Subject: Handling robot for our 200 mm wafer loader

Hello,

We build inspection tools for 200 mm silicon wafers. For the loader we need a robot that lifts, turns and reaches. It takes wafers from cassettes on its left and right and lays them on a chuck behind it. We need 100 a year.

A wafer is 0.725 mm thick and weighs 53 g. The cassettes have 25 slots at 6.35 mm pitch; keep 1 mm from the neighbouring wafers when going in. The chuck is 60 mm across and stands free. Touch only the wafer's back, and lead static to earth. All station centres lie 345 mm from the axis of turn. The robot must turn 140 degrees to either side of the chuck, and while turning stay 10 mm clear of wafers in the stations. We want 200 wafers an hour, each laid within 0.1 mm of the same place.

The robot hangs on our bracket by eight M5 bolts: two columns 48.5 mm apart, row gaps 22, 39.5 and 22 mm. Two 3 mm dowels sit 38.5 mm apart. The axis of turn is 106.5 mm behind the mounting face and, seen from the bracket, 32.5 mm right of the left column. Above the lowest bolts, the wafer's underside in the bottom slot is at 509 mm and the chuck's face at 519 mm. Below the arm there is room for a body 260 mm wide and 250 mm deep, reaching 50 mm below the lowest bolts. The limit on mass is 17 kg.

We supply 24 V at 3 A and step signals through a 25-pin D-sub, dry air at 450 kPa on a 6 mm hose, and vacuum at 80 kPa below ambient on a 4 mm hose. If current or supply air fails, a standing arm must not sink more than 1 mm, and the wafer must stay held. The room is ISO class 3, 18 to 28 °C. Our technicians service tools on site with hand tools and cannot press bearings.

Regards

**Design reasoning**

**What the stations ask of three axes**

Twenty-five slots span 24 × 6.35 = 152.4 mm. I want about 3 mm more to pick a wafer off its ledges. With the pads 497 mm above the lowest bolts when the lift is down, the bottom slot is entered at a lift of 10 mm and the top one is left at 165 mm. A stroke of 170 mm covers both, and the chuck is served between 20 and 23 mm.

Between two wafers there is 6.35 − 0.725 = 5.6 mm of air. A blade of 2.4 mm, pads and glue included, leaves 1.6 mm on each side, so any fall of the arm inside a cassette matters more than the payload does.

**Carrying the weight without dropping it**

I estimate that 7.7 kg, or 76 N, travels with the lift. A toothed belt on a 12-tooth pulley of 5.08 mm pitch has a pitch radius of 9.7 mm, so the weight alone asks for 0.74 N m. A size 23 stepper 45 mm long gives 0.6 N m. A bigger motor would cure that but not a power cut. A small spring brake takes up to about 35 ms to set, and in that time an unbalanced carriage falls ½ × 9.81 × 0.035² = 6 mm, onto the wafer below. A counterweight balances well but adds 7.7 kg to a robot of about 14 kg, which breaks the 17 kg limit.

The customer supplies air, so I balance with a cylinder. A 19.05 mm bore has 285 mm², and at 271 kPa it pushes 77 N. If the balance is 10% out, the carriage sinks only about 0.6 mm in 35 ms. The brake's 1.3 N m holds 134 N at the belt, more than 1.7 times the weight. Its coil is fed through two pressure switches in series, one on the supply and one on the cylinder's own line, so losing either pressure sets it. That leaves the motor the acceleration, the friction and the flow losses of the air. A half step is 0.152 mm of lift.

If the cylinder's own hose comes off, a 0.8 mm orifice in its elbow slows the air. At chuck height the cylinder holds 285 mm² × 20 mm = 5.7 cm³. Lower down it holds less, and alone it would let the carriage drop a few millimetres before the brake sets. An air chamber of 8.9 cm³ therefore sits between cylinder and elbow. The orifice passes about 80 cm³/s, or 2.8 cm³ in 35 ms, and the pressure falls from 271 to about 140 kPa. The cylinder then still pushes 40 N, and the motor, which can hold 44 N, carries the other 36 N.

The cylinder stands beside the drum, 93 mm from the axis. Its 77 N makes a couple of 7.2 N m with the weight, and the extended arm adds up to 2.8 N m. The guide blocks take these 10 N m at 74 mm spacing with about 135 N, shared by two size 15 rails. The rod floats in the yoke so that the guides put no side load on the cylinder's seals.

**Fitting it behind the mounting face**

A 12 mm milled plate is the backbone. It takes the customer's bolts at its foot and both rails on its back. The rail seat lies 10.5 mm behind the mounting face and the guides stand 16 mm high, which leaves 80 mm to the axis of turn. The shoulder and reach motors ride in a round drum. The corners of the shoulder motor reach 62.0 mm from the axis, so the drum's bore is 125 mm and its outside 132 mm. That leaves the carriage 14 mm thick at the bottom of the drum's saddle.

Two decks and a rear post close the frame, and two sheet covers wrap it to 228 × 220 mm. The top deck keeps a 1 mm gap round the drum in place of a rubbing seal, which would shed particles below the wafer.

**A reach that stays clean and straight**

A folding two-link arm packs smaller, but it puts an elbow, a wrist and a second belt between shoulder and wafer. The stations allow a fixed box, so I use a rail along the arm. The box runs from 127 mm behind the axis to 226 mm in front, and its rounded nose sweeps a radius of 228 mm. Wafers in the stations begin at 245 mm. Inside, 317 mm between the end blocks holds a 46 mm slider, two 3 mm bumpers and a stroke of 265 mm.

A slot in the top of the arm would be the simplest way out for the paddle, but it would open straight toward the wafer. I put the slot in the side, 31 mm below the wafer. The slider steps over a baffle that overlaps the cover's lip by 3 mm. The slot has no sealing band, so ISO class 3 stays open: if particles get out, the arm needs suction, which isn't in the model yet.

The reach motor could sit in the arm, but its leads would then have to twist with it. I keep it in the drum and drive through a shaft inside the shoulder shaft. Only a 3 mm hose and four wires go up the middle, in a tube that stands still. The price is in the control: the reach shaft must turn with the shoulder, or the paddle creeps 1 mm for every 2.2 degrees.

The shoulder has a 7.2:1 gearhead and a 24:72 gear pair. Both gear pairs have a split wheel with springs that take up the play. The gearhead's own 2 arcmin remains. Divided by 3 and taken at 345 mm, it is 0.07 mm.

**Holding the wafer**

The paddle is a fork with 74 mm between its tines, so it passes the 60 mm chuck with 7 mm on each side. It is 1.5 mm thick under the wafer, with a vacuum groove closed by a bonded 0.5 mm strip. The wafer puts about 0.4 N on the tip pads, 123 mm from the step in the blade. Without counting the strip, two tines of 22 × 1.5 mm then sag about 0.3 mm.

Four pads with 10 mm cups hold 15 N at 48 kPa below ambient. The valve vents only while powered, so a stop leaves the wafer gripped. The pads are static-dissipative PEEK, bonded with conductive glue, and an earth path runs through arm, cabling and frame to a clamp on the plate.

**Making and assembling a hundred a year**

This volume suits machining from stock, with no casting patterns or moulds. Frame, carriage and arm pieces are milled from 6061-T6 aluminium, and the air chamber and its lid are turned from hexagon bar of the same alloy. Faces that must agree, such as the rail seat and its datum wall, are cut in one set-up. Covers are bent 5052 sheet. Shafts are turned stainless steel with ground seats, and pinions are hobbed and blackened alloy steel. I buy the motors, brake, cylinder, rails, belts, pulleys, bearings, regulators, switches, valve and energy chain.

Rails and carriage go on the plate first, then the bottom deck with its drive, the cylinder with its air chamber, the yoke and the lift belt. The drum is bolted to the carriage next and takes its drives from above as one unit, then rear post and top deck follow. The arm is built up on the shoulder flange from base to paddle. Hoses and cables are laid along the way; the drum's floor and the covers come last.

**Against the brief**

- Heights: met, 10 to 165 mm used of 170.
- Reach: met, 350 mm against 345.
- Turn: met, 165 degrees to either side of the chuck against 140.
- Clearance while turning: met, 245 − 228 = 17 mm against 10.
- Clearance in the cassette: not shown yet. About 1.3 mm is left against 1 mm once the blade's 0.3 mm of sag is taken off, and the droop of the extended arm and its guides must still be worked out.
- Chuck: met, 7 mm to each tine.
- Body: met, 228 × 220 mm of 260 × 250, and 39 mm of 50 below the lowest bolts.
- Mounting pattern and axis position: met as given, with columns 48.5 mm apart, row gaps of 22, 39.5 and 22 mm, dowels 38.5 mm apart, and the axis 106.5 mm behind the face and 32.5 mm from the left column.
- Mass: about 14 kg by estimate, to be weighed.
- Rate: four reach strokes take 3 s, and two turns with lift about 2 s. With ramps and vacuum I expect under 10 s of the 18 s allowed; to be tested. If the robot also clears the chuck, that doubles to as much as 20 s, so the ramps must be worked out and the customer asked how long a wafer stays there.
- Placing within 0.1 mm: to be tested. Gearhead play uses 0.07 mm of it, so stations should be approached from one side. From 18 to 28 °C the aluminium arm also grows by up to 345 × 0.000023 × 10 = 0.08 mm, and a correction for this must be worked out before release.
- Sinking on loss of current or supply air: 0.6 mm by calculation against 1 mm, or 0.8 mm with the cylinder only just above its switch's 230 kPa; to be tested. If the cylinder's own hose comes off low down, the motor gives way by less than a full step, 0.3 mm, before the brake sets; also to be tested.
- Wafer held at a stop: met while the tool's vacuum stays on. Whether it outlasts a loss of current or supply air is still to be asked of the customer.
- Supplies: to be measured; I expect 60 W of the 72 W available.
- Contact on the wafer's back only: met, for wafers that lie within 5 mm of their place.
- Static, ISO class 3 and the temperature range: to be tested.
- Service: met for the belts. Most shaft bearings have a pressed ring, so on site they are changed as whole units. The lift belt comes off after the right cover, motor, coupling, one bearing cheek and the belt's clamp. The arm's belt is more work, because the rail beam must be lifted.

Three weak spots remain. With the air gone, the lift belt's clamp alone keeps 7.7 kg off a hand under the arm, so the brake must slip well before the clamp does. On a belt 9.5 mm wide I estimate the clamp at only 139 N against the brake's 134 N, and the pulleys leave no room for more teeth at full stroke. The belt is therefore 12.7 mm wide, which raises the estimate to 186 N, and the clamp still needs a pull test. If the cylinder's hose comes off while the arm is below chuck height, the motor has only 8 N to spare until the brake sets, so this must be tried with the hose pulled off. And the steppers run without encoders, so the tool must check its counts at the switches and turn the arm only with the paddle drawn in.

design.py (build123d, millimetres) builds the pieces and their assembly, and ends with product, the parts list, where each made piece names the folder of its shop programs. Its other words: bodies: what moves as one, the first standing still; joins: how the copies of a body hold; joints: a tree, each at 0 in the pose drawn; after: joints that move first; flexible: thin and springy; stops: copies that meet at the end of a range; couples: gears, screws, belts and cables; cables: drawn only; order: each copy with the way it comes from, and how far; show: about six seconds of the product at work; stands: false if it is held, hung or bolted down; mounted: what a wall, door or bench holds; along: threaded on before the wire is fixed; part_of: the larger machine; in_place: wound, tied or threaded where it sits; yearly: how many are made in a year; spec: the ratings, loads, sizes and flows of such a product; drives: what moves each axis; tools: tool points with their payload; harnesses: wires and cables with their ends, holds and runs, cut to length; tolerances: datums, sizes and fits that matter, by piece. Part 1 of 7:

FILE: design.py
"""Lift (Z axis) of a 200 mm wafer handling robot, with its shoulder, arm and vacuum paddle."""
import math
from functools import cache
from typing import NamedTuple

from build123d import *


# x = y = 0 is the shoulder axis and z = 0 the cylinder's tail. Names in _Z are heights over that.
# The arm's sizes are in its own plan, x toward the nose. Names in _AT are the origins of pieces.
UP, DOWN, RIGHT, LEFT = Vector(0, 0, 1), Vector(0, 0, -1), Vector(1, 0, 0), Vector(-1, 0, 0)
BACK, FRONT, ZERO = Vector(0, 1, 0), Vector(0, -1, 0), Vector(0, 0, 0)
BOTH, CUT = (-1, 1), Mode.SUBTRACT

# ---------------------------------------------------------------- standard parts
PITCH = {2: 0.4, 3: 0.5, 4: 0.7, 5: 0.8, 8: 1.25}
CLEARANCE = {2: 2.4, 3: 3.4, 4: 4.5, 5: 5.5}
COUNTERBORE, CAP_SUNK, BUTTON_SUNK = {3: 6.5, 4: 8}, {3: 3, 4: 4.5}, 2.5
CAP, BUTTON, FLAT = "ISO4762", "ISO7380", "ISO10642"
HEAD = {CAP: {2: (3.8, 2, 1.5), 3: (5.5, 3, 2.5), 4: (7, 4, 3), 5: (8.5, 5, 4)},  # across, high, key
        BUTTON: {3: (5.7, 1.65, 2), 4: (7.6, 2.2, 2.5)},
        FLAT: {3: (6.72, 1.86, 2), 4: (8.96, 2.48, 2.5)}}
WASHER = (5.3, 10, 1)  # ISO 7089 for M5
B6006, B6802, B698, B6800 = (30, 55, 13), (15, 24, 5), (8, 19, 6), (10, 19, 5)  # bore, outside, width
F698, RING_CORNER = (22, 1.5), 0.3  # flange of the lift's locating bearing: across, thick
SIZE23, SIZE23_PILOT, SIZE23_HOLES = 56.4, 38.1, 47.14  # NEMA 23 face
SIZE17, SIZE17_PILOT, SIZE17_HOLES = 42.3, 22, 31  # NEMA 17 face
SIZE23_FLANGE, SIZE23_SHAFT, SIZE17_SHAFT = 5, 6.35, 5
GEARHEAD_L, GEARHEAD_PILOT, GEARHEAD_CIRCLE, GEARHEAD_THREAD, GEARHEAD_SHAFT = 35, 26, 35, 8, 10  # precision planetary gearhead, frame 42
PORT_M, PORT_L, PLUG_M, STUD_L, SPACER_FLOOR = 5, 4, 4, 6, 2  # threads of air fittings, gallery plugs and hexagon spacers
SLIP, LEAD_IN, SHAFT_FLAT = 0.04, 0.5, 0.5  # play of a pilot, its chamfer, depth of a set screw's flat
RING_PRESS, JOURNAL_PRESS = 0.006, 0.005  # mean interference of a bearing's outer ring (K7) and inner ring (k5)
RING_PLAY, JOURNAL_PLAY = 0.01, 0.01  # mean play of the rings that are pushed on by hand: outer (H7) and inner (g5)
KEY_SUNK, KEY_ROOM = 0.6, 0.2  # DIN 6885: share of a key that lies in the shaft, and room over it
PIN_PRESS, PIN_PLAY, PILOT_PLAY, GLUE_PLAY = 0.02, 0.03, 0.1, 0.1  # a dowel's tight and its free hole, the lift motor's pilot, a bonded seat
PIN_SLOT, WAVE_SQUEEZE = 1.5, 0.2  # length of a dowel's slot in diameters; how far a wave spring is drawn into its bearing
XL_GROOVE, HTD_GROOVE, TOOTH_SUNK, TOOTH_PLAY, IDLER_BORE = 2.8, 1.9, 0.2, 0.1, 8.1  # belts and pulleys have round teeth
BELT_SQUEEZE, TOOTH_PINCH = 0.2, 0.1  # what a belt clamp takes off the belt's back and off the width of each tooth
WAFER_D, WAFER_ROOM = 200, 5


class Guide(NamedTuple):
    """A miniature profile rail and its ball block."""
    rail_w: float
    rail_h: float
    rail_l: float
    pitch: float
    holes: int
    height: float
    block_w: float
    block_l: float
    across: float
    along: float
    thread: float
    nipple: float


class Key(NamedTuple):
    """A square key with round ends, and the place of its middle along the lift shaft."""
    shaft: float
    width: float
    length: float
    y: float

    @property
    def floor(self):
        return self.shaft / 2 - KEY_SUNK * self.width

    @property
    def top(self):
        return self.floor + self.width


class Pinion(NamedTuple):
    """set_screws: their angles from the flat of the motor's shaft."""
    teeth: int
    shaft: float
    hub: float
    set_screws: tuple


class Wave(NamedTuple):
    """A wave spring of one turn, its free and its working height, and its force there."""
    inside: float
    outside: float
    thick: float
    waves: int
    free: float
    work: float
    newtons: float


LIFT_GUIDE = Guide(15, 10, 298, 40, 8, 16, 32, 42, 25, 20, 4, 4.5)  # size 15
REACH_GUIDE = Guide(12, 8, 315, 25, 12, 13, 27, 45.4, 20, 20, 3.5, 0)  # size 12, long block
RAIL_SUNK = 4.5

# ---------------------------------------------------------------- axes
LIFT_STROKE, REACH_STROKE = 170, 265
CHUCK_LIFT, SET_DOWN = 20, 3  # the lower point at the chuck, and from there to the upper one
ARM_Z, ARM_ANGLE = 456, 156
SHOULDER_MID, SHOULDER_SWING = 90, 165  # nose to the rear, and the swing to each side

# ---------------------------------------------------------------- covers
COVER_W, COVER_H, COVER_R, COVER_Z, SEAM = 228, 285, 18, 150, 0.6
COVER_D, SHEET, EDGE_BREAK = 220, 1.5, 0.2  # the sheets' cut edges are brushed before coating
DIMPLE_D, DIMPLE_H = 8, 2
COVER_SCREW_X, COVER_SCREW_Z = 33, (175.5, 377.5)
SIGHT_X, SIGHT_Z, SIGHT_W, SIGHT_H = 52, 426, 14, 7
LAMP_X, LAMP_Z, LAMP_PITCH = 38, 317, 10  # the board's lamps, seen from the rear
COVER_AT = Vector(0, 0, COVER_Z)

# ---------------------------------------------------------------- frame
PLATE_Z, FOOT_W, NECK_W, NECK_Z = 21, 68, 82, 126
MOUNT_X, MOUNT_Z, MOUNT_THREAD = (-32.5, 16), (39, 61, 100.5, 122.5), 5
DOWEL_X, DOWEL_Z, DOWEL_D = 7.5, (50.5, 89), 3
PLATE_T, PLATE_W, WING_Z, RAIL_SEAT = 12, 184, 151, 1.5
WINDOW_X, WINDOW_Z, WINDOW_W, WINDOW_H = 63, 321, 34, 90  # hand holes to belt and cylinder
DECK_Z, DECK_T, TOP_T, DECK_PLAY, DECK_SPAN = 153, 8, 6, 0.3, 144
DECK_GAP, TOP_GAP, DECK_NOTCH = 3, 1, (-51, 44)  # room round drum and carriage
POST_W, POST_T, COVER_SPACER = 90, 8, 30
DECK_PAIR, POST_SPAN, TOP_PITCH, WINDOW_R, DECK_CORNER, CYLINDER_GAP = 24, 70, 68, 8, 3.2, 1
PLATE_CORNER = 2.2  # the plate's inside corners
PLATE_Y = -COVER_D / 2 + SHEET + DIMPLE_H
PLATE_BACK = PLATE_Y + PLATE_T
DECK_TOP, TOP_Z = DECK_Z + DECK_T, COVER_Z + COVER_H - TOP_T
POST_BACK = -PLATE_Y - COVER_SPACER
PLATE_AT, DECK_AT, TOP_AT = Vector(0, PLATE_Y, PLATE_Z), Vector(0, 0, DECK_Z), Vector(0, 0, TOP_Z)
POST_AT = Vector(0, POST_BACK - POST_T / 2, DECK_TOP)
BOND_Z, BOND_W = 69, 10
BOND_STRIP, BOND_CLAMP = (1.5, -5, 25), (3, -11.5, 11.5)  # thick, and from and to about the screw
THUMB_D, THUMB_H, THUMB_L = 6, 7, 10
BOND_AT = Vector(-NECK_W / 2, PLATE_Y + PLATE_T / 2, BOND_Z)
SOCKET_AT, SOCKET_HOLES, SOCKET_CUT, SOCKET_T = Vector(0, 93, DECK_Z), 47, (42, 12), 1  # 25-pin D-sub
JACK_M, JACK_L = 3, 6  # its jack posts take the locking screws of the tool's plug
VACUUM_INLET_AT, VACUUM_INLET_M, AIR_HOLE, EXHAUST_HOLE = Vector(-60, 55.5, DECK_Z), 8, 14, 5

# ---------------------------------------------------------------- guides and carriage
RAIL_X, RAIL_Z, BLOCK_Z = 22, 129, (152, 226)
CARRIAGE_W, CARRIAGE_T, CARRIAGE_Z, YOKE_Z, YOKE_T = 80, 20, 129, 244, 10
YOKE_RIGHT, YOKE_STEP, YOKE_BACK, YOKE_EAR, YOKE_WEB = 64, -62, -38, 13, 5
BUMPER_H, BUMPER_M, BUMPER_Y, STOP_W, STOP_H, DATUM_H = 5, 4, -73.5, 24, 16, 3
STOP_L, STOP_SUNK, STOP_SPAN, STOP_SCREW_H, CARRIAGE_SUNK, YOKE_SCREW_Y = 27, 18, 13, 6, 11.5, 8
FLAG_W, FLAG_SCREW_Y, FLAG_SPAN = 14.5, 7.5, 7
FLAG_X, FLAG_T, FLAG_TIP, FLAG_FINGER, FLAG_GAP, FLAG_SET = 52, 1, 9.5, 8, 1.5, 2
HOME_Z, SENSOR_HOLES, SENSOR_FOOT = 417, 19, 3.2
SENSOR_Z = (HOME_Z, YOKE_Z + CHUCK_LIFT + (SET_DOWN - FLAG_GAP) / 2)  # a finger covers the down sensor at each of the two points
RAIL_Y = PLATE_BACK - RAIL_SEAT
CARRIAGE_Y, DATUM_X = RAIL_Y + LIFT_GUIDE.height, -RAIL_X - LIFT_GUIDE.block_w / 2
CARRIAGE_AT, YOKE_AT = Vector(0, CARRIAGE_Y, CARRIAGE_Z), Vector(0, 0, YOKE_Z)
STOP_AT = Vector(0, PLATE_BACK, CARRIAGE_Z - BUMPER_H - STOP_H)
FLAG_AT = Vector(FLAG_X, CARRIAGE_Y, YOKE_Z)

# ---------------------------------------------------------------- lift drive
DRIVE_X, DRIVE_H, IDLER_Z, BELT_Y = 78, 30, 412, -43
XL_PITCH, XL_TEETH, XL_CORD, XL_W, XL_T, XL_PULLEY_W = 5.08, 12, 0.25, 12.7, 1, 17  # ISO 5296 XL belt
MOTOR_Y, MOTOR_L, CHEEK_T, CHEEK_W, BRACKET_W, BLOCK_FLOOR = 54, 45, 8, 28, 56, 14
BRAKE_Y, BRAKE_L, BRAKE_CIRCLE, BEARING_SPAN = -66, 20, 50, 41
COUPLING_Y, COUPLING_L, LIFT_SHAFT_D, LIFT_SHAFT_Y, CENTRE_D = 19, 25, 12, (-92, 30), 3
BRACKET_PINS, BRACKET_SPAN, BLOCK_PINS, BLOCK_ACROSS, BLOCK_ALONG, BLOCK_FILLET = 15, 28, 22, 18, 12, 10.5
CHEEK_GAP, CHEEK_SCREW_H, CHEEK_SPAN, CHEEK_PINS = 4, 9.5, 8, 20  # the belt passes under the loosened cheek
IDLER_BRACKET_W, IDLER_BRACKET_H, IDLER_SPAN, TENSION = 22, 26, 16, 2
BELT_POST_SPAN, BELT_POST_SUNK, CLAMP_ACROSS, CLAMP_ALONG, CLAMP_TEETH = 8, 4, 20, 10, 6
BELT_POST_X, CLAMP_W, CLAMP_H, CLAMP_T, CLAMP_Z, XL_TOOTH, BELT_ROOM = 54, 27, 20, 5.5, 207, 1.5, 0.5
CLAMP_LUG_L, CLAMP_LUG_W = 5, XL_W + BELT_ROOM  # at both ends of clamp and belt post; they pass between the pulleys' flanges
DRIVE_Z = DECK_TOP + DRIVE_H
BLOCK_L = BEARING_SPAN - CHEEK_T
XL_R = XL_PITCH * XL_TEETH / math.tau - XL_CORD
BELT_BACK = round(DRIVE_X - XL_R - XL_T, 2)
MOTOR_BRACKET_AT, BEARING_BLOCK_AT = Vector(DRIVE_X, MOTOR_Y, DRIVE_Z), Vector(DRIVE_X, BRAKE_Y, DRIVE_Z)
CHEEK_AT, CHEEK_FOOT = BEARING_BLOCK_AT + BACK * BLOCK_L, Vector(DRIVE_X, BRAKE_Y + BLOCK_L, DECK_TOP + CHEEK_SCREW_H)
IDLER_FACE, IDLER_TOP = BELT_Y - XL_PULLEY_W / 2 - 1, IDLER_Z + IDLER_BRACKET_H / 2
IDLER_BRACKET_AT = Vector(DRIVE_X, PLATE_BACK, IDLER_Z)
CLAMP_AT = Vector(BELT_BACK, BELT_Y, CLAMP_Z)
PULLEY_SET_Y, BRAKE_SET_Y = BELT_Y - XL_PULLEY_W / 2 - 3, BRAKE_Y - BRAKE_L - 3
PULLEY_KEY, BRAKE_KEY = LIFT_KEYS = Key(B6800[0], 3, 14, -50), Key(B698[0], 2, 16, -82.5)

# ---------------------------------------------------------------- air
CYLINDER_AT, CYLINDER_D, CAP_Z, PORT_Z = Vector(-76.5, -53, 0), 21, (19, 37), 27
TAIL_W, PORT_ANGLE, ELBOW_LEAN = 17, 282, 19
NOSE_Z, NOSE_D, NOSE_L, ROD_D, ROD_NUT = 224, 15.88, 12.7, 6.35, 4  # 5/8-18 nose, 1/4-28 rod
VENT_Z, VENT_ANGLE, ORIFICE = 218, 52, 0.8
CHAMBER_FLATS, CHAMBER_M, CHAMBER_BORE, CHAMBER_FOOT, CHAMBER_FLOOR, CHAMBER_DEPTH = 41, 36, 34.5, 2, 2.5, 9.5  # 8.9 cm3 of air
LID_L, LID_HEAD = 5, 3
CHAMBER_TOP = CHAMBER_FOOT + CHAMBER_FLOOR + CHAMBER_DEPTH + LID_L
SHELF_W, SHELF_T, SHELF_FOOT, SHELF_DROP, NOSE_HOLE, ROD_HOLE, NUT_HOLE = 30, 6, 12, 16, 16, 12, 18
SLEEVE_D, SLEEVE_BORE, SLEEVE_FLANGE, SLEEVE_T, ROD_FLOAT, ROD_TOP = 10.5, 6.5, 16, 2, 0.3, 256  # the rod floats in the yoke
MANIFOLD_AT, MANIFOLD_L, MANIFOLD_W, MANIFOLD_H = Vector(-76.5, 84, DECK_TOP), 59, 24, 30
VALVE_PITCH, SUPPLY_H, BALANCE_H, EXHAUST_Y, EXHAUST_D = 19, 20, 7, 5.6, 3
SHELF_SPAN, MANIFOLD_SPAN, FITTING_DEPTH, PLUG_DEPTH = 16, 15, 6, 5.5
CAVITY, CAVITY_PITCH = ((12, 8), (11, 13), (6, 25)), 1  # M12x1 thread, ring and nose of a cartridge: across, deep
LARGE_SWITCH, SMALL_SWITCH = (16, 32), (13, 28)  # pressure switches: across, high
HOSE_X, HOSE_CLIP_Y, HOSE_CLIP_Z, CLIP_REACH, CLIP_T = -44.5, -12, 168, 9, 1
SHELF_AT, SLEEVE_L = CYLINDER_AT + UP * NOSE_Z, (YOKE_WEB + ROD_FLOAT) / 2
OUTLET_AT, BALANCE_SWITCH_AT = (MANIFOLD_AT + (x, -MANIFOLD_W / 2, BALANCE_H) for x in (-VALVE_PITCH, 0))
GAUGE_AT, GALLERY_AT = MANIFOLD_AT + (-MANIFOLD_L / 2, 0, BALANCE_H), MANIFOLD_AT + (MANIFOLD_L / 2, 0, SUPPLY_H)
AIR_INLET_AT, EXHAUST_AT = MANIFOLD_AT + RIGHT * VALVE_PITCH, MANIFOLD_AT + (-VALVE_PITCH, EXHAUST_Y, 0)

# ---------------------------------------------------------------- drum
FLOOR_Z, CUP_D, CUP_X, SOLE_D, SOLE_H = 115, 125, -3, 123, 5  # the round cup that closes the drum, and its stepped sole
DRUM_D, FLOOR_RIM, CUP_H, CUP_BORE, SOLE_RECESS = 132, 18, 16, 114, (110, 1.5)
DRUM_BORE, DRUM_SEAT, SPIGOT_D, SPIGOT_L, SPIGOT_BORE, FLOOR_T = 125, 126, 125.9, 10, 112, 6
HOUSING_TOP, HOUSING_RIM, HOUSING_WEB, HOUSING_H, BOSS_D, BOSS_BORE = 448, 6, 11, 56, 64, 49
BAR_W, BAR_T, BAR_L, BAR_Z, BAR_PITCH = 16, 6, 90, 190, 38
PILLAR_L, PILLAR_CIRCLE, MOTOR_PLATE_T, HUB_HOLE, PLUG_HOLE, PLUG_HOLE_R = 85, 100, 6, 38, 20, 45
STOP_R, STOP_PIN, STOP_GAP, INDEX_R, INDEX_PIN, INDEX_HOLE, BUFFER = 51, (8, 14), 0.5, 23.5, (4, 8), 5, (12, 6)
VANE_D, VANE_BORE, VANE_SCREW_R, VANE_SCREW_PITCH, PROBE_R = 89, 61, 34.5, 45, 41  # the shoulder's home vane and its switch
PROBE_D, PROBE_L, PROBE_PITCH, PROBE_GAP = 5, 28, 0.5, 0.5  # inductive home switches
VACUUM_L, VACUUM_W, VACUUM_H, VACUUM_BORE_H, RESTRICTOR = 56, 20, 14, 9, 1
VALVE_X, VALVE_PORTS, VALVE_SPAN, VALVE_H, VACUUM_SWITCH_X, VACUUM_SCREW = -8, 7, 10, 12, 17, Vector(20, 6, 0)
DRUM_R, DRUM_Z, DRUM_TOP = DRUM_D / 2, FLOOR_Z + FLOOR_RIM, HOUSING_TOP - HOUSING_RIM
HOUSING_Z = HOUSING_TOP - HOUSING_H
MOTOR_PLATE_Z = HOUSING_TOP - HOUSING_WEB - PILLAR_L - MOTOR_PLATE_T
DRUM_AT, FLOOR_AT, HOUSING_AT, MOTOR_PLATE_AT = (UP * z for z in (DRUM_Z, FLOOR_Z, HOUSING_Z, MOTOR_PLATE_Z))
BAR_AT = Vector(0, BAR_T - DRUM_BORE / 2, BAR_Z)
STOP_PIN_AT, SHOULDER_PROBE_AT = BACK * STOP_R, RIGHT * PROBE_R
SHOULDER_PROBE_Z = ARM_Z - SHEET - PROBE_GAP
INDEX_AT = LEFT * INDEX_R
VACUUM_AT = Vector(0, 30, FLOOR_Z + FLOOR_T)

# ---------------------------------------------------------------- cable loop and boards
LOOP_X, LOOP_MOVING_Z, LOOP_FIXED_Z, LOOP_H = -87, 213, 299, 18
LOOP_BRACKET_T, LOOP_BAR_T, LOOP_BAR_END, LOOP_BAR_EDGE, LOOP_SPAN = 8, 10, -35, 4.5, 10
GRIP_L, GRIP_H, GRIP_T, GRIP_HOLES = 38, 12, 6, 32
GRIP_HOSE, GRIP_RIBBON = (-11, 4, 3.8), (2.5, 20.6, 0.8)  # grooves: place, wide, deep
RIBBON_MID, RIBBON_Y, RIBBON_Z, RIBBON_BEND_X, RIBBON_DROP_X = 0.45, 58, 335, -56, -14  # the flat cable's middle in a clamp, and its folds
TIE_X, TIE_Z, DRIVE_TIE_X, HOSE_TIE_Z, TIE_FOOT, TIE_REACH, TIE_H = 78, (376, 242), 90, 200, 1.5, 8, 5
ENTRY_Y, ENTRY_Z, ENTRY_W, ENTRY_H, GROMMET_ANGLE, GROMMET_D = 4.5, 239, 12, 32, 165, 7
BOARD_T, BOARD_SPACER, BOARD_EDGE, BOARD_R, BOARD_HOLE = 1.6, 6, 4, 2, 3.2
ROBOT_BOARD, JUNCTION_BOARD = (90, 160, 3), (70, 46, 2)  # wide, long, rows of screws
ROBOT_BOARD_AT = Vector(0, POST_BACK + BOARD_SPACER, 280)
DRIVER_X, DRIVER_Y = -18, {"LIFT": -28, "REACH": 18, "SHOULDER": 55}  # the motor drivers on the robot board
GAP_PAD_W, GAP_PAD_T = 15, 7  # 5.3 K/W from each driver (2.3 W at most) into the rear post
JUNCTION_BOARD_AT = Vector(0, -12, FLOOR_Z + FLOOR_T + BOARD_SPACER)
STAY_AT, STAY_W, STAY_L, STAY_FOOT = MOTOR_PLATE_AT + RIGHT * 16, 22, 136, 17
STAY_TIES, STAY_SLOT, STAY_BRIDGE, STAY_SCREW_X, STAY_SPAN = (45, 128), (7, 3), 5, 11.5, 12
LOOP_BRACKET_AT = Vector(LOOP_X, LOOP_BRACKET_T / 2, LOOP_MOVING_Z)
LOOP_BAR_AT = Vector(LOOP_X, POST_BACK - POST_T - LOOP_BAR_T, LOOP_FIXED_Z)

# ---------------------------------------------------------------- shafts and gears
MODULE, GEAR_TEETH, BACKLASH, GEAR_W, SPRUNG_W = 0.8, 72, 0.08, 8, 3.9
SPLIT_D, CIRCLIP_T, CIRCLIP_GROOVE = 36, 1.75, (34, 1.85)  # DIN 471 ring behind a gear's sprung half
SPRINGS, SPRING_R, POCKET_R, POCKET_DEPTH = 3, 22.5, 1.1, 1.8  # 3 x 16 N spread the halves with 1.1 N m
SPRING_D, SPRING_WIRE, SPRING_COILS, SPRING_FREE, SPRING_L = 3.5, 0.6, 10, 14, 11
SHOULDER_GEAR_Z, SHOULDER_SEAT, HUB_L, HUB_SET, HUB_FILLET = 367, 28, 9, 13.5, 0.4
REACH_GEAR_Z, REACH_SHAFT_Z, REACH_BORE, COLLAR_D = 357, 341, 10, 17.5
PINION_Z, PINION_W, PINION_SET = 349, 10, 4.5
SHOULDER_PINION, REACH_PINION = Pinion(24, GEARHEAD_SHAFT, 16, (0, 90)), Pinion(18, SIZE17_SHAFT, 12, (0,))
FLANGE_D, FLANGE_T, FLANGE_CIRCLE, PILOT_H, SHOULDER_BORE = 60, 7, 46, 4, 21
SHOULDER_MOTOR_ANGLE, REACH_MOTOR_ANGLE = 90, 270
SHOULDER_SPACER_D, REACH_SPACER_D, SPACER_PLAY = 35, 18, 0.2
SHOULDER_WAVE, REACH_WAVE = Wave(47.3, 54.8, 0.6, 4, 4, 2.4, 150), Wave(19.2, 23.8, 0.3, 3, 2.8, 1.6, 40)
TUBE_D, TUBE_BORE, TUBE_Z, TUBE_L, TUBE_PRESS, BUSH_D, BUSH_L, BUSH_PLAY = 9, 8, 333, 149, 0.06, 11, 6, 0.08
HOLDER_W, HOLDER_H, HOLDER_T, HOLDER_FOOT, HOLDER_SCREW_X, HOLDER_SPAN = 20, 15, 8, 12, -27, 12
SHOULDER_PITCH, SHOULDER_RELIEF, REACH_PITCH, REACH_RELIEF, WAIST, WAIST_SLOPE = 1.5, 27.7, 1, 13.4, 0.4, 1.5  # DIN 76 reliefs
HALF_W, REACH_GEAR_TOP, SPRING_SEAT = GEAR_W / 2, REACH_GEAR_Z + GEAR_W, (SPRING_L - BACKLASH) / 2
SHOULDER_SHAFT_AT, REACH_SET = UP * SHOULDER_GEAR_Z, REACH_GEAR_TOP - HUB_SET - REACH_SHAFT_Z
SHOULDER_FLAT = (HUB_SET - 3, HUB_SET + 3)
SHOULDER_BEARING_Z, REACH_BEARING_Z = (HOUSING_Z, HOUSING_TOP - 1 - B6006[2]), (SHOULDER_GEAR_Z, ARM_Z + PILOT_H - B6802[2])
TAKE_UP = math.degrees(BACKLASH / (MODULE * GEAR_TEETH / 2))  # turns a sprung half from the middle of the mesh onto the flank

# ---------------------------------------------------------------- arm
ARM_H, ARM_W, ARM_TAIL, ARM_NOSE, ARM_R, COVER_INSET = 65, 90, -127, 226, 17, 12
BASE_T, BEAM_W, BEAM_H, BEAM_Z, LEDGE_L, LEDGE_R, BEAM_PORT_H = 8, 20, 16, 483, 14, 8, 11
END_L, RIB_W, TONGUE_L, TONGUE_W, TONGUE_SPAN, ARM_PLAY = 18, 26, 12, 76, 60, 0.5
SLOT_Z, SLOT_H, SLOT_LAP, SLOT_GAP, TROUGH_W, SIDE_PITCH = 496.5, 9, 3, 1.5, 16, 140  # labyrinth in the arm's far side
BARB_M, BARB_STUD, BARB_L, BARB_POCKET, WIRE_SLOT = 4, 3, 7, 10, 5
TARGET_Y, SWITCH_W, SWITCH_REACH, SWITCH_T, SWITCH_SPAN, EARTH_X, ARM_TIE_X, LUG_T = 25, 20, 20, 8, 12, -60, -25, 0.8
BASE_POCKET, BASE_POCKET_AT, BASE_POCKET_DEPTH = (126, 52, 10), (123, 12), 4  # long, wide, corner
END_POCKET, END_POCKET_R = (9, 28, 31), 5.5  # deep, wide, high
END_SPAN, END_INSET, BEAM_INSET, BEAM_SUNK, BEAM_GAP, FLANGE_SUNK = 16, 6, 8, 8, 0.5, 4
HTD_PITCH, HTD_TEETH, HTD_IDLER_TEETH, HTD_CORD, HTD_W, HTD_T = 3, 54, 20, 0.38, 6, 1.3  # 3M belt
HTD_PULLEY_W, HTD_HUB_L, ARM_BELT_Z, ARM_BELT_BACK, IDLER_INSET, IDLER_AXLE = 10, 6.5, 476.5, 38, 7, 5
SNUB_X, SNUB_Y, SNUB_D, SNUB_ROOM = 40, 2, 18, (12, 3)  # two rollers keep 19 teeth of the drive pulley in mesh
SLIDER_L, SLIDER_T, SLIDER_R, SLIDER_FAR, BRIDGE_Y, REACH_BUMPER_H = 46, 6, 2, -72, -15, 3
DUCT_D, DUCT_X, DUCT_INLET_Y, DUCT_DROP_Y, DUCT_M, DUCT_PAST = 2.5, -18, -21, -37, 3, 0.5  # the vacuum's way through the slider
HANGER_W, HANGER_T, HANGER_SPAN, JAW_H, JAW_T, JAW_SPAN, JAW_TEETH = 14, 4, 16, 19, 6, 12, 4
MOUNT_L, MOUNT_T, MOUNT_R, BLADE_Y, ROOT_SPAN, SEAL, SEAL_SEAT = 36, 6, 4, -48.5, 24, (3, 1.5), (6.2, 1.15)
PIVOT_D, PIVOT_H, LEVEL_Y, LEVEL_SPAN, MOUNT_SCREW_Y, MOUNT_SPAN = 4, 0.5, -68, 28, -61, 8  # the paddle tilts 10 mrad each way
ARM_HOSE_Y, ARM_CLIP_X, IDLER_FOOT, CLIP_GROOVE, HTD_TOOTH, END_CHAMFER, PORT_D = -35, 0, 12, 4, 1.2, 1.2, 2
CHAIN_R, CHAIN_PITCH, CHAIN_LINKS, CHAIN_W, CHAIN_H, CHAIN_INSIDE = 19, 10, 20, 10, 8, (7, 5)  # the vacuum hose's energy chain
CHAIN_BAR, CHAIN_SEAM, CHAIN_FIXED_X, CHAIN_SLIDER_X = 5, 0.5, 43, 1  # its cross bars and seams, and the places of its end pins
ANCHOR_L, ANCHOR_FLOOR, ANCHOR_GRIP, ANCHOR_SCREW = 10, 2, 2, 4  # its end brackets
BAY = (ARM_TAIL + END_L, ARM_NOSE - END_L)
BAY_L, ARM_MID = BAY[1] - BAY[0], (ARM_TAIL + ARM_NOSE) / 2
BEAM_L, ARM_COVER_L = BAY_L - 2 * BEAM_GAP, ARM_NOSE - ARM_TAIL - 2 * COVER_INSET
BASE_TOP, ARM_TOP, BEAM_TOP = ARM_Z + BASE_T, ARM_Z + ARM_H, BEAM_Z + BEAM_H
SLIDER_X, SLIDER_Z = BAY[0] + REACH_BUMPER_H + SLIDER_L / 2, BEAM_TOP + REACH_GUIDE.height
TROUGH_Y, TROUGH_TOP = TROUGH_W - ARM_W / 2 - SHEET, SLOT_Z + SLOT_H + SLOT_LAP
LEG_YS = (SLOT_GAP - ARM_W / 2, TROUGH_Y - SHEET - SLOT_GAP)
OUTRIGGER_ZS = (SLOT_Z + SLOT_GAP - SLIDER_Z, SLOT_Z + SLOT_H - SLOT_GAP - SLIDER_Z)
BRIDGE_LOW, ROOT_X = TROUGH_TOP + SLOT_GAP - SLIDER_Z, SLIDER_X + (SLIDER_L - MOUNT_L) / 2
DUCT_INLET, DUCT_OUTLET = Vector(DUCT_X, DUCT_INLET_Y, BRIDGE_LOW), Vector(DUCT_X, BLADE_Y, sum(OUTRIGGER_ZS) / 2)
DUCT_CROSS, DUCT_DROP = Vector(DUCT_X, LEG_YS[0], BRIDGE_LOW + DUCT_M), Vector(DUCT_X, DUCT_DROP_Y, SLIDER_T)
HTD_R, HTD_IDLER_R = (HTD_PITCH * teeth / math.tau - HTD_CORD for teeth in (HTD_TEETH, HTD_IDLER_TEETH))
IDLER_X, IDLER_Y = (BAY[0] + IDLER_INSET, BAY[1] - IDLER_INSET), round(ARM_BELT_BACK - HTD_T - HTD_IDLER_R, 2)
SNUBS = {"tail snub roller": (-SNUB_X, SNUB_Y), "nose snub roller": (SNUB_X, SNUB_Y)}
IDLERS = {"tail idler": (IDLER_X[0], IDLER_Y), "nose idler": (IDLER_X[1], IDLER_Y), **SNUBS}
ARM_PULLEY_Z = (ARM_BELT_Z - HTD_PULLEY_W / 2 - HTD_HUB_L, ARM_BELT_Z + HTD_PULLEY_W / 2)
REACH_FLATS = [(z - 2.5, z + 2.5) for z in (REACH_SET, ARM_PULLEY_Z[0] + HTD_HUB_L / 2 - REACH_SHAFT_Z)]
BASE_AT, BEAM_AT, END_AT = UP * ARM_Z, UP * BEAM_Z, Vector(BAY[1], 0, ARM_Z)
ARM_COVER_AT, SLIDER_AT = Vector(ARM_MID, 0, ARM_TOP), Vector(SLIDER_X, 0, SLIDER_Z)
HANGER_AT, MOUNT_AT = Vector(SLIDER_X, ARM_BELT_BACK, ARM_BELT_Z), Vector(ROOT_X, 0, SLIDER_Z + OUTRIGGER_ZS[1])
SIDE_COVER_AT = Vector(ARM_MID, -ARM_W / 2, ARM_Z)
CHAIN_MOVING_AT = SLIDER_AT + (CHAIN_SLIDER_X, DUCT_INLET_Y, BRIDGE_LOW - CHAIN_H / 2)
CHAIN_FIXED_AT = Vector(CHAIN_FIXED_X, DUCT_INLET_Y, BASE_TOP + CHAIN_H / 2)
CHAIN_BEND_X = (CHAIN_LINKS * CHAIN_PITCH - math.pi * CHAIN_R + CHAIN_FIXED_X + CHAIN_MOVING_AT.X) / 2
SWITCH_AT, TARGET_AT = Vector(SLIDER_X, BEAM_W / 2, BEAM_TOP - SWITCH_T / 2), SLIDER_AT + (0, TARGET_Y, SLIDER_T - INDEX_PIN[1])
REACH_PROBE_AT, PROBE_HOLE = TARGET_AT + DOWN * PROBE_GAP, BACK * (TARGET_Y - SWITCH_AT.Y)

# ---------------------------------------------------------------- paddle
PADDLE_Z, PADDLE_W, TINE_W, TINE_TIP, CROTCH, CROTCH_R, PADDLE_CORNER, PADDLE_R = 534.5, 118, 22, 117, -12, 10, -18, 20
TINE_T, ROOT_T, STRIP_T, STRIP_TIP, STRIP_HEEL, STRIP_R, STRIP_INSET = 1.5, 3, 0.5, 110, -29, 22, 1
RELIEF_X, RELIEF_Y, RELIEF_L, RELIEF_DEPTH = -33, 9, 30, 1.5
STEM_W, GROOVE_W, GROOVE_DEPTH, GROOVE_R, GROOVE_X = 36, 4, 0.8, 16, -20.5
WAFER_X = 85  # at a station the wafer's edge is 17 outside the circle that the nose sweeps
PAD_D, PAD_SUNK, PAD_PROUD, PAD_X, HEEL_PAD_X = 12.7, 0.9, 0.3, 103, 25
PAD_CUP, PAD_BORE, PAD_LAP, TIP_SLOPE = (10, 0.3), 3, 0.15, 6
TINE_Y, STEP_X = (PADDLE_W - TINE_W) / 2, WAFER_X - WAFER_D / 2 - WAFER_ROOM
PADS = [(x, side * TINE_Y) for x in (PAD_X, HEEL_PAD_X) for side in BOTH]
PADDLE_AT, MOUNT_TOP = UP * PADDLE_Z, PADDLE_Z - STRIP_T
MOUNT_PORT_AT = Vector(ROOT_X - MOUNT_L / 2, 0, MOUNT_TOP - MOUNT_T / 2)


# ================================================================ screwed joints
def radial(angle):
    return Vector(math.cos(math.radians(angle)), math.sin(math.radians(angle)), 0)


def circle(d, count, first, centre):
    return [centre + radial(first + 360 * k / count) * d / 2 for k in range(count)]


def pair(centre, way, span):
    return [Vector(centre) + way * side * span / 2 for side in BOTH]


def square(centre, way, span, other, other_span):
    return [p for c in pair(centre, way, span) for p in pair(c, other, other_span)]


def recessed(thick, sunk):
    """Grip and counterbore of a screw whose head is sunk in a piece."""
    return thick - sunk, sunk


def rail_holes(guide):
    return [(k - (guide.holes - 1) / 2) * guide.pitch for k in range(guide.holes)]


def board_holes(width, length, rows):
    span = length - 2 * BOARD_EDGE
    return [(side * (width / 2 - BOARD_EDGE), span * (k / (rows - 1) - 0.5)) for side in BOTH for k in range(rows)]


class Screws(NamedTuple):
    """Like screws. mouths: where they enter the tapped piece; way: toward the heads (None: away from the
    shoulder axis); grip: from the mouth to the head's seat; sunk: depth of the counterbore."""
    kind: str
    m: int
    length: int
    mouths: list
    way: Vector
    grip: float
    sunk: float = 0

    def axes(self, origin=ZERO):
        return [(Vector(p) - origin, Vector(*tuple(p)[:2]).normalized() if self.way is None else self.way) for p in self.mouths]

    def only(self, *which):
        return self._replace(mouths=[self.mouths[k] for k in which])


class Dowels(NamedTuple):
    """Like pins. mouths: where they leave the piece that they are pressed into; way: toward the piece that they locate."""
    d: int
    length: int
    mouths: list
    way: Vector
    proud: float


COVER_SCREWS = Screws(BUTTON, 4, 8, [(s * COVER_SCREW_X, PLATE_Y, z) for s in BOTH for z in COVER_SCREW_Z], FRONT, SHEET)
END_SCREWS = Screws(FLAT, 4, 16, square((ARM_MID, 0, BASE_TOP), RIGHT, BAY_L - 2 * END_INSET, BACK, END_SPAN), DOWN, BASE_T)
IDLER_POST_SCREWS = Screws(BUTTON, 3, 10, [(x, y, BASE_TOP) for x, y in IDLERS.values()], DOWN, *recessed(BASE_T, BUTTON_SUNK))
# Frame
REAR_COVER_SCREWS = COVER_SCREWS._replace(mouths=[(x, -y, z) for x, y, z in COVER_SCREWS.mouths], way=BACK)
COVER_SPACERS = [Vector(x, POST_BACK, z) for x, _, z in COVER_SCREWS.mouths]
RAIL_SCREWS = Screws(CAP, 3, 10, [(s * RAIL_X, RAIL_Y, RAIL_Z + LIFT_GUIDE.rail_l / 2 + h) for s in BOTH for h in rail_holes(LIFT_GUIDE)],
                     BACK, LIFT_GUIDE.rail_h - RAIL_SUNK)
DECK_SCREWS = Screws(CAP, 4, 16, square((0, PLATE_BACK, DECK_Z + DECK_T / 2), RIGHT, DECK_SPAN, RIGHT, DECK_PAIR), FRONT, *recessed(PLATE_T, CAP_SUNK[4]))
POST_SCREWS = Screws(CAP, 4, 16, pair(POST_AT, RIGHT, POST_SPAN), DOWN, DECK_T)
TOP_SCREWS = Screws(FLAT, 4, 16, [*[(k * TOP_PITCH, PLATE_Y + PLATE_T / 2, TOP_Z) for k in (-1, 0, 1)],
                                  *[(p.X, p.Y, TOP_Z) for p in POST_SCREWS.mouths]], UP, TOP_T)
STOP_SCREWS = Screws(CAP, 4, 16, pair(STOP_AT + UP * STOP_SCREW_H, RIGHT, STOP_SPAN), BACK, *recessed(STOP_L, STOP_SUNK))
JACK_POSTS = pair(SOCKET_AT, RIGHT, SOCKET_HOLES)
SENSORS = [Vector(FLAG_X + FLAG_T / 2, PLATE_BACK, z) for z in SENSOR_Z]
SENSOR_SCREWS = Screws(BUTTON, 3, 8, [p for at in SENSORS for p in pair(at, RIGHT, SENSOR_HOLES)], BACK, SENSOR_FOOT)
SHELF_SCREWS = DECK_SCREWS._replace(mouths=pair((CYLINDER_AT.X, PLATE_BACK, NOSE_Z - SHELF_DROP / 2), RIGHT, SHELF_SPAN))
MANIFOLD_SCREWS = Screws(CAP, 4, 16, [MANIFOLD_AT + (s * VALVE_PITCH / 2, s * MANIFOLD_SPAN / 2, 0) for s in BOTH], DOWN, DECK_T)
DECK_CLIP_SCREW = Screws(BUTTON, 3, 8, [(OUTLET_AT.X + CLIP_REACH, HOSE_CLIP_Y, DECK_TOP)], UP, 2 * CLIP_T)
PLATE_CLIP_SCREW = Screws(BUTTON, 3, 8, [(HOSE_X - CLIP_REACH, PLATE_BACK, HOSE_CLIP_Z)], BACK, 2 * CLIP_T)
DECK_DOWELS = Dowels(4, 12, pair((0, PLATE_BACK, DECK_Z + DECK_T / 2), RIGHT, DECK_SPAN), FRONT, 4)
TOP_DOWELS = Dowels(4, 12, pair((0, PLATE_Y + PLATE_T / 2, TOP_Z), RIGHT, 2 * COVER_SCREW_X), UP, 4)
# Lift drive
BEARING_BLOCK_DOWELS = Dowels(3, 10, pair((DRIVE_X, BRAKE_Y + BLOCK_L / 2, DECK_TOP), BACK, BLOCK_PINS), UP, 4)
MOTOR_BRACKET_DOWELS = BEARING_BLOCK_DOWELS._replace(mouths=pair((DRIVE_X, MOTOR_Y - CHEEK_T / 2, DECK_TOP), RIGHT, BRACKET_PINS))
MOTOR_BRACKET_SCREWS = Screws(CAP, 4, 16, pair((DRIVE_X, MOTOR_Y - CHEEK_T / 2, DECK_TOP), RIGHT, BRACKET_SPAN), DOWN, DECK_T)
LIFT_MOTOR_SCREWS = Screws(CAP, 4, 12, square(MOTOR_BRACKET_AT, RIGHT, SIZE23_HOLES, UP, SIZE23_HOLES), BACK, SIZE23_FLANGE)
BEARING_BLOCK_SCREWS = Screws(CAP, 4, 16, square((DRIVE_X, BRAKE_Y + BLOCK_L / 2, DECK_TOP), RIGHT, BLOCK_ACROSS, BACK, BLOCK_ALONG), DOWN, DECK_T)
CHEEK_SCREWS = Screws(CAP, 3, 16, pair(CHEEK_FOOT, RIGHT, CHEEK_SPAN), BACK, CHEEK_T)
CHEEK_DOWELS = BEARING_BLOCK_DOWELS._replace(mouths=pair(CHEEK_FOOT, RIGHT, CHEEK_PINS), way=FRONT)
BRAKE_SCREWS = Screws(CAP, 3, 25, [BEARING_BLOCK_AT + (p.X, 0, p.Y) for p in circle(BRAKE_CIRCLE, 3, 90, ZERO)], FRONT, BRAKE_L)
IDLER_BRACKET_SCREWS = DECK_SCREWS._replace(mouths=pair(IDLER_BRACKET_AT, UP, IDLER_SPAN))
TENSION_SCREW = Screws(FLAT, 4, 20, [(DRIVE_X, (PLATE_BACK + IDLER_FACE) / 2, IDLER_TOP)], UP, TOP_Z + TOP_T - IDLER_TOP)
IDLER_SCREW = Screws(CAP, 5, 30, [(DRIVE_X, IDLER_FACE, IDLER_Z)], BACK, XL_PULLEY_W + 2 + WASHER[2])
# Carriage
LIFT_BLOCKS = [Vector(s * RAIL_X, RAIL_Y, z) for s in BOTH for z in BLOCK_Z]
LIFT_BLOCK_HOLES = [p for at in LIFT_BLOCKS for p in square(at + BACK * LIFT_GUIDE.height, RIGHT, LIFT_GUIDE.across, UP, LIFT_GUIDE.along)]
CARRIAGE_SCREWS = Screws(CAP, 3, 12, LIFT_BLOCK_HOLES, BACK, *recessed(CARRIAGE_T, CARRIAGE_SUNK))
YOKE_SCREWS = Screws(CAP, 4, 16, pair((0, CARRIAGE_Y + YOKE_SCREW_Y, YOKE_Z), RIGHT, 2 * RAIL_X), UP, *recessed(YOKE_T, CAP_SUNK[4]))
BELT_POST_SCREWS = Screws(CAP, 3, 12, pair(((BELT_POST_X + YOKE_RIGHT) / 2, BELT_Y - BELT_POST_SPAN / 2, YOKE_Z), BACK, BELT_POST_SPAN),
                          UP, *recessed(YOKE_T, BELT_POST_SUNK))
LIFT_CLAMP_SCREWS = Screws(CAP, 3, 12, square(CLAMP_AT + UP * CLAMP_H / 2, BACK, CLAMP_ACROSS, UP, CLAMP_ALONG), RIGHT, CLAMP_T)
FLAG_SCREWS = Screws(BUTTON, 3, 6, pair(FLAG_AT + (0, FLAG_SCREW_Y, YOKE_T / 2), BACK, FLAG_SPAN), RIGHT, FLAG_T)
# Drum
DRUM_SCREWS = Screws(CAP, 5, 20, [(0, -DRUM_R, BAR_Z + k * BAR_PITCH) for k in (-1, 0, 1)], BACK, DRUM_R + BAR_AT.Y)
FLOOR_SCREWS = Screws(FLAT, 3, 8, circle(DRUM_SEAT, 3, 75, UP * (DRUM_Z + SPIGOT_L / 2)), None, (DRUM_D - DRUM_SEAT) / 2 - 0.2)
HOUSING_SCREWS = FLOOR_SCREWS._replace(mouths=circle(DRUM_SEAT, 6, 0, UP * (DRUM_TOP - SPIGOT_L / 2)))
PILLARS = circle(PILLAR_CIRCLE, 4, 45, UP * (HOUSING_TOP - HOUSING_WEB))
PILLAR_SCREWS = Screws(CAP, 4, 12, [p + DOWN * PILLAR_L for p in PILLARS], DOWN, MOTOR_PLATE_T)
SHOULDER_MOTOR_AT, REACH_MOTOR_AT = (MOTOR_PLATE_AT + radial(angle) * MODULE * (GEAR_TEETH + kind.teeth) / 2
                                     for angle, kind in ((SHOULDER_MOTOR_ANGLE, SHOULDER_PINION), (REACH_MOTOR_ANGLE, REACH_PINION)))
SHOULDER_MOTOR_SCREWS = Screws(BUTTON, 4, 12, circle(GEARHEAD_CIRCLE, 4, 45, SHOULDER_MOTOR_AT), UP, MOTOR_PLATE_T)
REACH_MOTOR_SCREWS = Screws(FLAT, 3, 10, square(REACH_MOTOR_AT, RIGHT, SIZE17_HOLES, BACK, SIZE17_HOLES), UP, MOTOR_PLATE_T)
HOLDER_SCREWS = Screws(CAP, 3, 20, pair(MOTOR_PLATE_AT + RIGHT * HOLDER_SCREW_X, BACK, HOLDER_SPAN), DOWN, HOLDER_H)
VACUUM_SCREWS = Screws(FLAT, 3, 10, [VACUUM_AT + VACUUM_SCREW * s for s in BOTH], DOWN, FLOOR_T - SOLE_RECESS[1])
VALVE_AT = VACUUM_AT + (VALVE_X, 0, VACUUM_H)
VALVE_SCREWS = Screws(CAP, 2, 16, pair(VALVE_AT, BACK, VALVE_SPAN), UP, VALVE_H)
# Cable loop and boards
LOOP_BRACKET_SCREWS = Screws(BUTTON, 3, 10, pair((-DRUM_R, 0, LOOP_MOVING_Z), UP, LOOP_SPAN), RIGHT, (DRUM_D - DRUM_BORE) / 2 + 0.05)
LOOP_BAR_SCREWS = Screws(FLAT, 3, 16, pair((LOOP_BAR_END - LOOP_BAR_EDGE, POST_BACK - POST_T, LOOP_FIXED_Z), UP, LOOP_SPAN), BACK, POST_T)
LOOP_CLIP_SCREW = Screws(BUTTON, 3, 8, [(VACUUM_INLET_AT.X + CLIP_REACH, LOOP_BAR_AT.Y, LOOP_FIXED_Z)], FRONT, 2 * CLIP_T)
MOVING_GRIP_SCREWS = Screws(CAP, 3, 12, pair(LOOP_BRACKET_AT, RIGHT, GRIP_HOLES), BACK, GRIP_T)
FIXED_GRIP_SCREWS = Screws(CAP, 3, 12, pair(LOOP_BAR_AT, RIGHT, GRIP_HOLES), FRONT, GRIP_T)
ROBOT_BOARD_SCREWS = Screws(BUTTON, 3, 5, [ROBOT_BOARD_AT + (x, 0, z) for x, z in board_holes(*ROBOT_BOARD)], BACK, BOARD_T)
JUNCTION_SCREWS = Screws(BUTTON, 3, 5, [JUNCTION_BOARD_AT + at for at in board_holes(*JUNCTION_BOARD)], UP, BOARD_T)
PLATE_TIE_SCREWS = Screws(BUTTON, 3, 6, [(TIE_X, PLATE_BACK, z) for z in TIE_Z], BACK, TIE_FOOT)
DRIVE_TIE_SCREWS = Screws(BUTTON, 3, 6, [(DRIVE_TIE_X, y, DRIVE_Z + BRACKET_W / 2) for y in (BRAKE_Y + CHEEK_T / 2, MOTOR_Y - CHEEK_T / 2)], UP, TIE_FOOT)
STAY_SCREWS = Screws(BUTTON, 3, 6, pair(STAY_AT + RIGHT * STAY_SCREW_X, BACK, STAY_SPAN), DOWN, SHEET)
DRUM_TIE_SCREW = Screws(BUTTON, 3, 6, [BAR_AT + UP * BAR_PITCH / 2], BACK, TIE_FOOT)
HOSE_TIE_SCREW = Screws(BUTTON, 3, 5, [(0, DRUM_BORE / 2 - 0.1, HOSE_TIE_Z)], FRONT, TIE_FOOT)
# Arm
FLANGE_SCREWS = Screws(CAP, 4, 10, circle(FLANGE_CIRCLE, 6, 0, BASE_AT), UP, *recessed(BASE_T, FLANGE_SUNK))
BEAM_SCREWS = Screws(CAP, 4, 16, pair((ARM_MID, 0, BEAM_Z), RIGHT, BAY_L - 2 * BEAM_INSET), UP, *recessed(BEAM_H, BEAM_SUNK))
ARM_RAIL_SCREWS = Screws(CAP, 3, 10, [(ARM_MID + h, 0, BEAM_TOP) for h in rail_holes(REACH_GUIDE)], UP, REACH_GUIDE.rail_h - RAIL_SUNK)
SLIDER_SCREWS = Screws(CAP, 3, 6, square(SLIDER_AT, RIGHT, REACH_GUIDE.along, BACK, REACH_GUIDE.across), UP, *recessed(SLIDER_T, CAP_SUNK[3]))
HANGER_SCREWS = Screws(BUTTON, 3, 10, pair((SLIDER_X, ARM_BELT_BACK, SLIDER_Z + SLIDER_T / 2), RIGHT, HANGER_SPAN), BACK, HANGER_T)
JAW_SCREWS = Screws(BUTTON, 3, 10, pair(HANGER_AT, UP, JAW_SPAN), BACK, HANGER_T)
ARM_COVER_SCREWS = Screws(BUTTON, 3, 6, square(ARM_COVER_AT + DOWN * SHEET, RIGHT, BAY_L + TONGUE_L, BACK, TONGUE_SPAN), UP, SHEET)
SIDE_COVER_SCREWS = Screws(BUTTON, 3, 8, [SIDE_COVER_AT + (k * SIDE_PITCH, 0, BASE_T / 2) for k in (-1, 0, 1)], FRONT, SHEET)
VANE_SCREWS = Screws(BUTTON, 3, 8, [BASE_AT - radial((k - 1.5) * VANE_SCREW_PITCH) * VANE_SCREW_R for k in range(4)], DOWN, SHEET)
MOUNT_SCREWS = Screws(CAP, 3, 12, pair(MOUNT_AT + BACK * MOUNT_SCREW_Y, RIGHT, MOUNT_SPAN), UP, PIVOT_H + MOUNT_T)

LEVELLING_SCREWS = pair(MOUNT_AT + BACK * LEVEL_Y, RIGHT, LEVEL_SPAN)
PADDLE_SCREWS = Screws(FLAT, 3, 8, square((ROOT_X, 0, MOUNT_TOP), RIGHT, ROOT_SPAN, BACK, ROOT_SPAN), UP, ROOT_T + STRIP_T)
SWITCH_SCREWS = Screws(CAP, 3, 25, pair(SWITCH_AT, RIGHT, SWITCH_SPAN), BACK, SWITCH_REACH)
EARTH_SCREW = Screws(BUTTON, 3, 6, [(EARTH_X, BEAM_W / 2, BEAM_Z + BEAM_H / 2)], BACK, LUG_T)
ARM_TIE_SCREW = Screws(BUTTON, 3, 6, [(ARM_TIE_X, BEAM_W / 2, SWITCH_AT.Z)], BACK, TIE_FOOT)
ARM_CLIP_SCREW = Screws(BUTTON, 3, 6, [(ARM_CLIP_X, ARM_HOSE_Y + CLIP_REACH, BASE_TOP)], UP, 2 * CLIP_T)
FIXED_ANCHOR_SCREW = Screws(FLAT, 3, 8, [CHAIN_FIXED_AT + (-ANCHOR_SCREW, 0, -CHAIN_H / 2)], UP, ANCHOR_FLOOR)
MOVING_ANCHOR_SCREW = Screws(FLAT, 3, 8, [CHAIN_MOVING_AT + (-ANCHOR_SCREW, 0, CHAIN_H / 2)], DOWN, ANCHOR_FLOOR)


# ================================================================ features
def on(point, way, x=None):
    """A place whose z points along way."""
    return Location(Plane(origin=point, x_dir=x, z_dir=way))


def about(width, middle=0):
    return middle - width / 2, middle + width / 2


def block(xs, ys, zs, mode=Mode.ADD):
    with Locations((sum(xs) / 2, sum(ys) / 2, sum(zs) / 2)):
        Box(abs(xs[1] - xs[0]), abs(ys[1] - ys[0]), abs(zs[1] - zs[0]), mode=mode)


def rod(d, length, start=ZERO, way=UP, mode=Mode.ADD):
    with Locations(on(start, way)):
        Cylinder(d / 2, length, align=(Align.CENTER, Align.CENTER, Align.MIN), mode=mode)


def bore(d, depth, start=ZERO, way=UP):
    rod(d, depth, start, way, CUT)


def cone(d0, d1, length, start, way, mode=Mode.ADD):
    with Locations(on(start, way)):
        Cone(d0 / 2, d1 / 2, length, align=(Align.CENTER, Align.CENTER, Align.MIN), mode=mode)


def drill(d, depth, start, way):
    """A blind hole that ends in the drill's point."""
    bore(d, depth, start, way)
    cone(d, 0, 0.3 * d, Vector(start) + way * depth, way, CUT)


def centre_hole(d, start, way):
    cone(d, 0, d / 2 / math.tan(math.radians(30)), start, way, CUT)


def hexagon(flats, z0, z1, mode=Mode.ADD):
    with BuildSketch(Plane.XY.offset(z0)) as outline:
        RegularPolygon(flats / 2, 6, major_radius=False)
    extrude(outline.sketch, z1 - z0, mode=mode)


def turned(*corners, mode=Mode.ADD):
    """A solid about z through the corners (diameter, z), closed to the axis at both ends."""
    with BuildSketch(Plane.XZ) as half:
        Polygon((0, corners[0][1]), *[(d / 2, z) for d, z in corners], (0, corners[-1][1]), align=None)
    revolve(half.sketch, Axis.Z, mode=mode)


def land(d, z0, z1):
    """The corners of one diameter of a turned piece."""
    return (d, z0), (d, z1)


def seat(d, depth, start, way):
    """A fitting bore with a lead-in at its mouth."""
    bore(d, depth, start, way)
    cone(d + 2 * LEAD_IN, d, LEAD_IN, start, way, CUT)


def thread(m, reach, start, way):
    """A blind tapped hole for a screw that goes in by reach."""
    depth = math.ceil(2 * (reach + 1.5 * PITCH[m])) / 2
    bore(m, depth, start, way)
    drill(m - PITCH[m], depth + 2 * PITCH[m], start, way)


def tapped(screws, origin, through=None):
    with Locations(*[on(mouth, way) for mouth, way in screws.axes(origin)]):
        if through:
            bore(screws.m, through, ZERO, DOWN)
        else:
            thread(screws.m, screws.length - screws.grip, ZERO, DOWN)


def cleared(screws, origin, beyond=0):
    """Clearance holes with their countersinks or counterbores; beyond carries them through a curved wall."""
    hole = CLEARANCE[screws.m]
    with Locations(*[on(mouth, way) for mouth, way in screws.axes(origin)]):
        bore(hole, screws.grip + 2 * beyond, DOWN * beyond)
        if screws.kind == FLAT:
            across = HEAD[FLAT][screws.m][0] + 2 * beyond
            cone(across, hole, (across - hole) / 2, UP * (screws.grip + beyond), DOWN, CUT)
        elif screws.sunk:
            bore(COUNTERBORE[screws.m], screws.sunk, UP * screws.grip)


def slotted(screws, origin, along):
    """Counterbored slots in which a belt is tensioned."""
    for mouth, way in screws.axes(origin):
        for width, start, depth in ((CLEARANCE[screws.m], 0, screws.grip), (COUNTERBORE[screws.m], screws.grip, screws.sunk)):
            with BuildSketch(Plane(mouth + way * start, along, way)) as slot:
                SlotCenterToCenter(2 * TENSION, width)
            extrude(slot.sketch, depth, mode=CUT)


def reaming_drill(d):
    return math.floor(10 * d - 0.99) / 10


def reamed(d, depth, start, way):
    """A blind reamed hole, with the drill's end below it."""
    bore(d, depth, start, way)
    drill(reaming_drill(d), depth + 1, start, way)
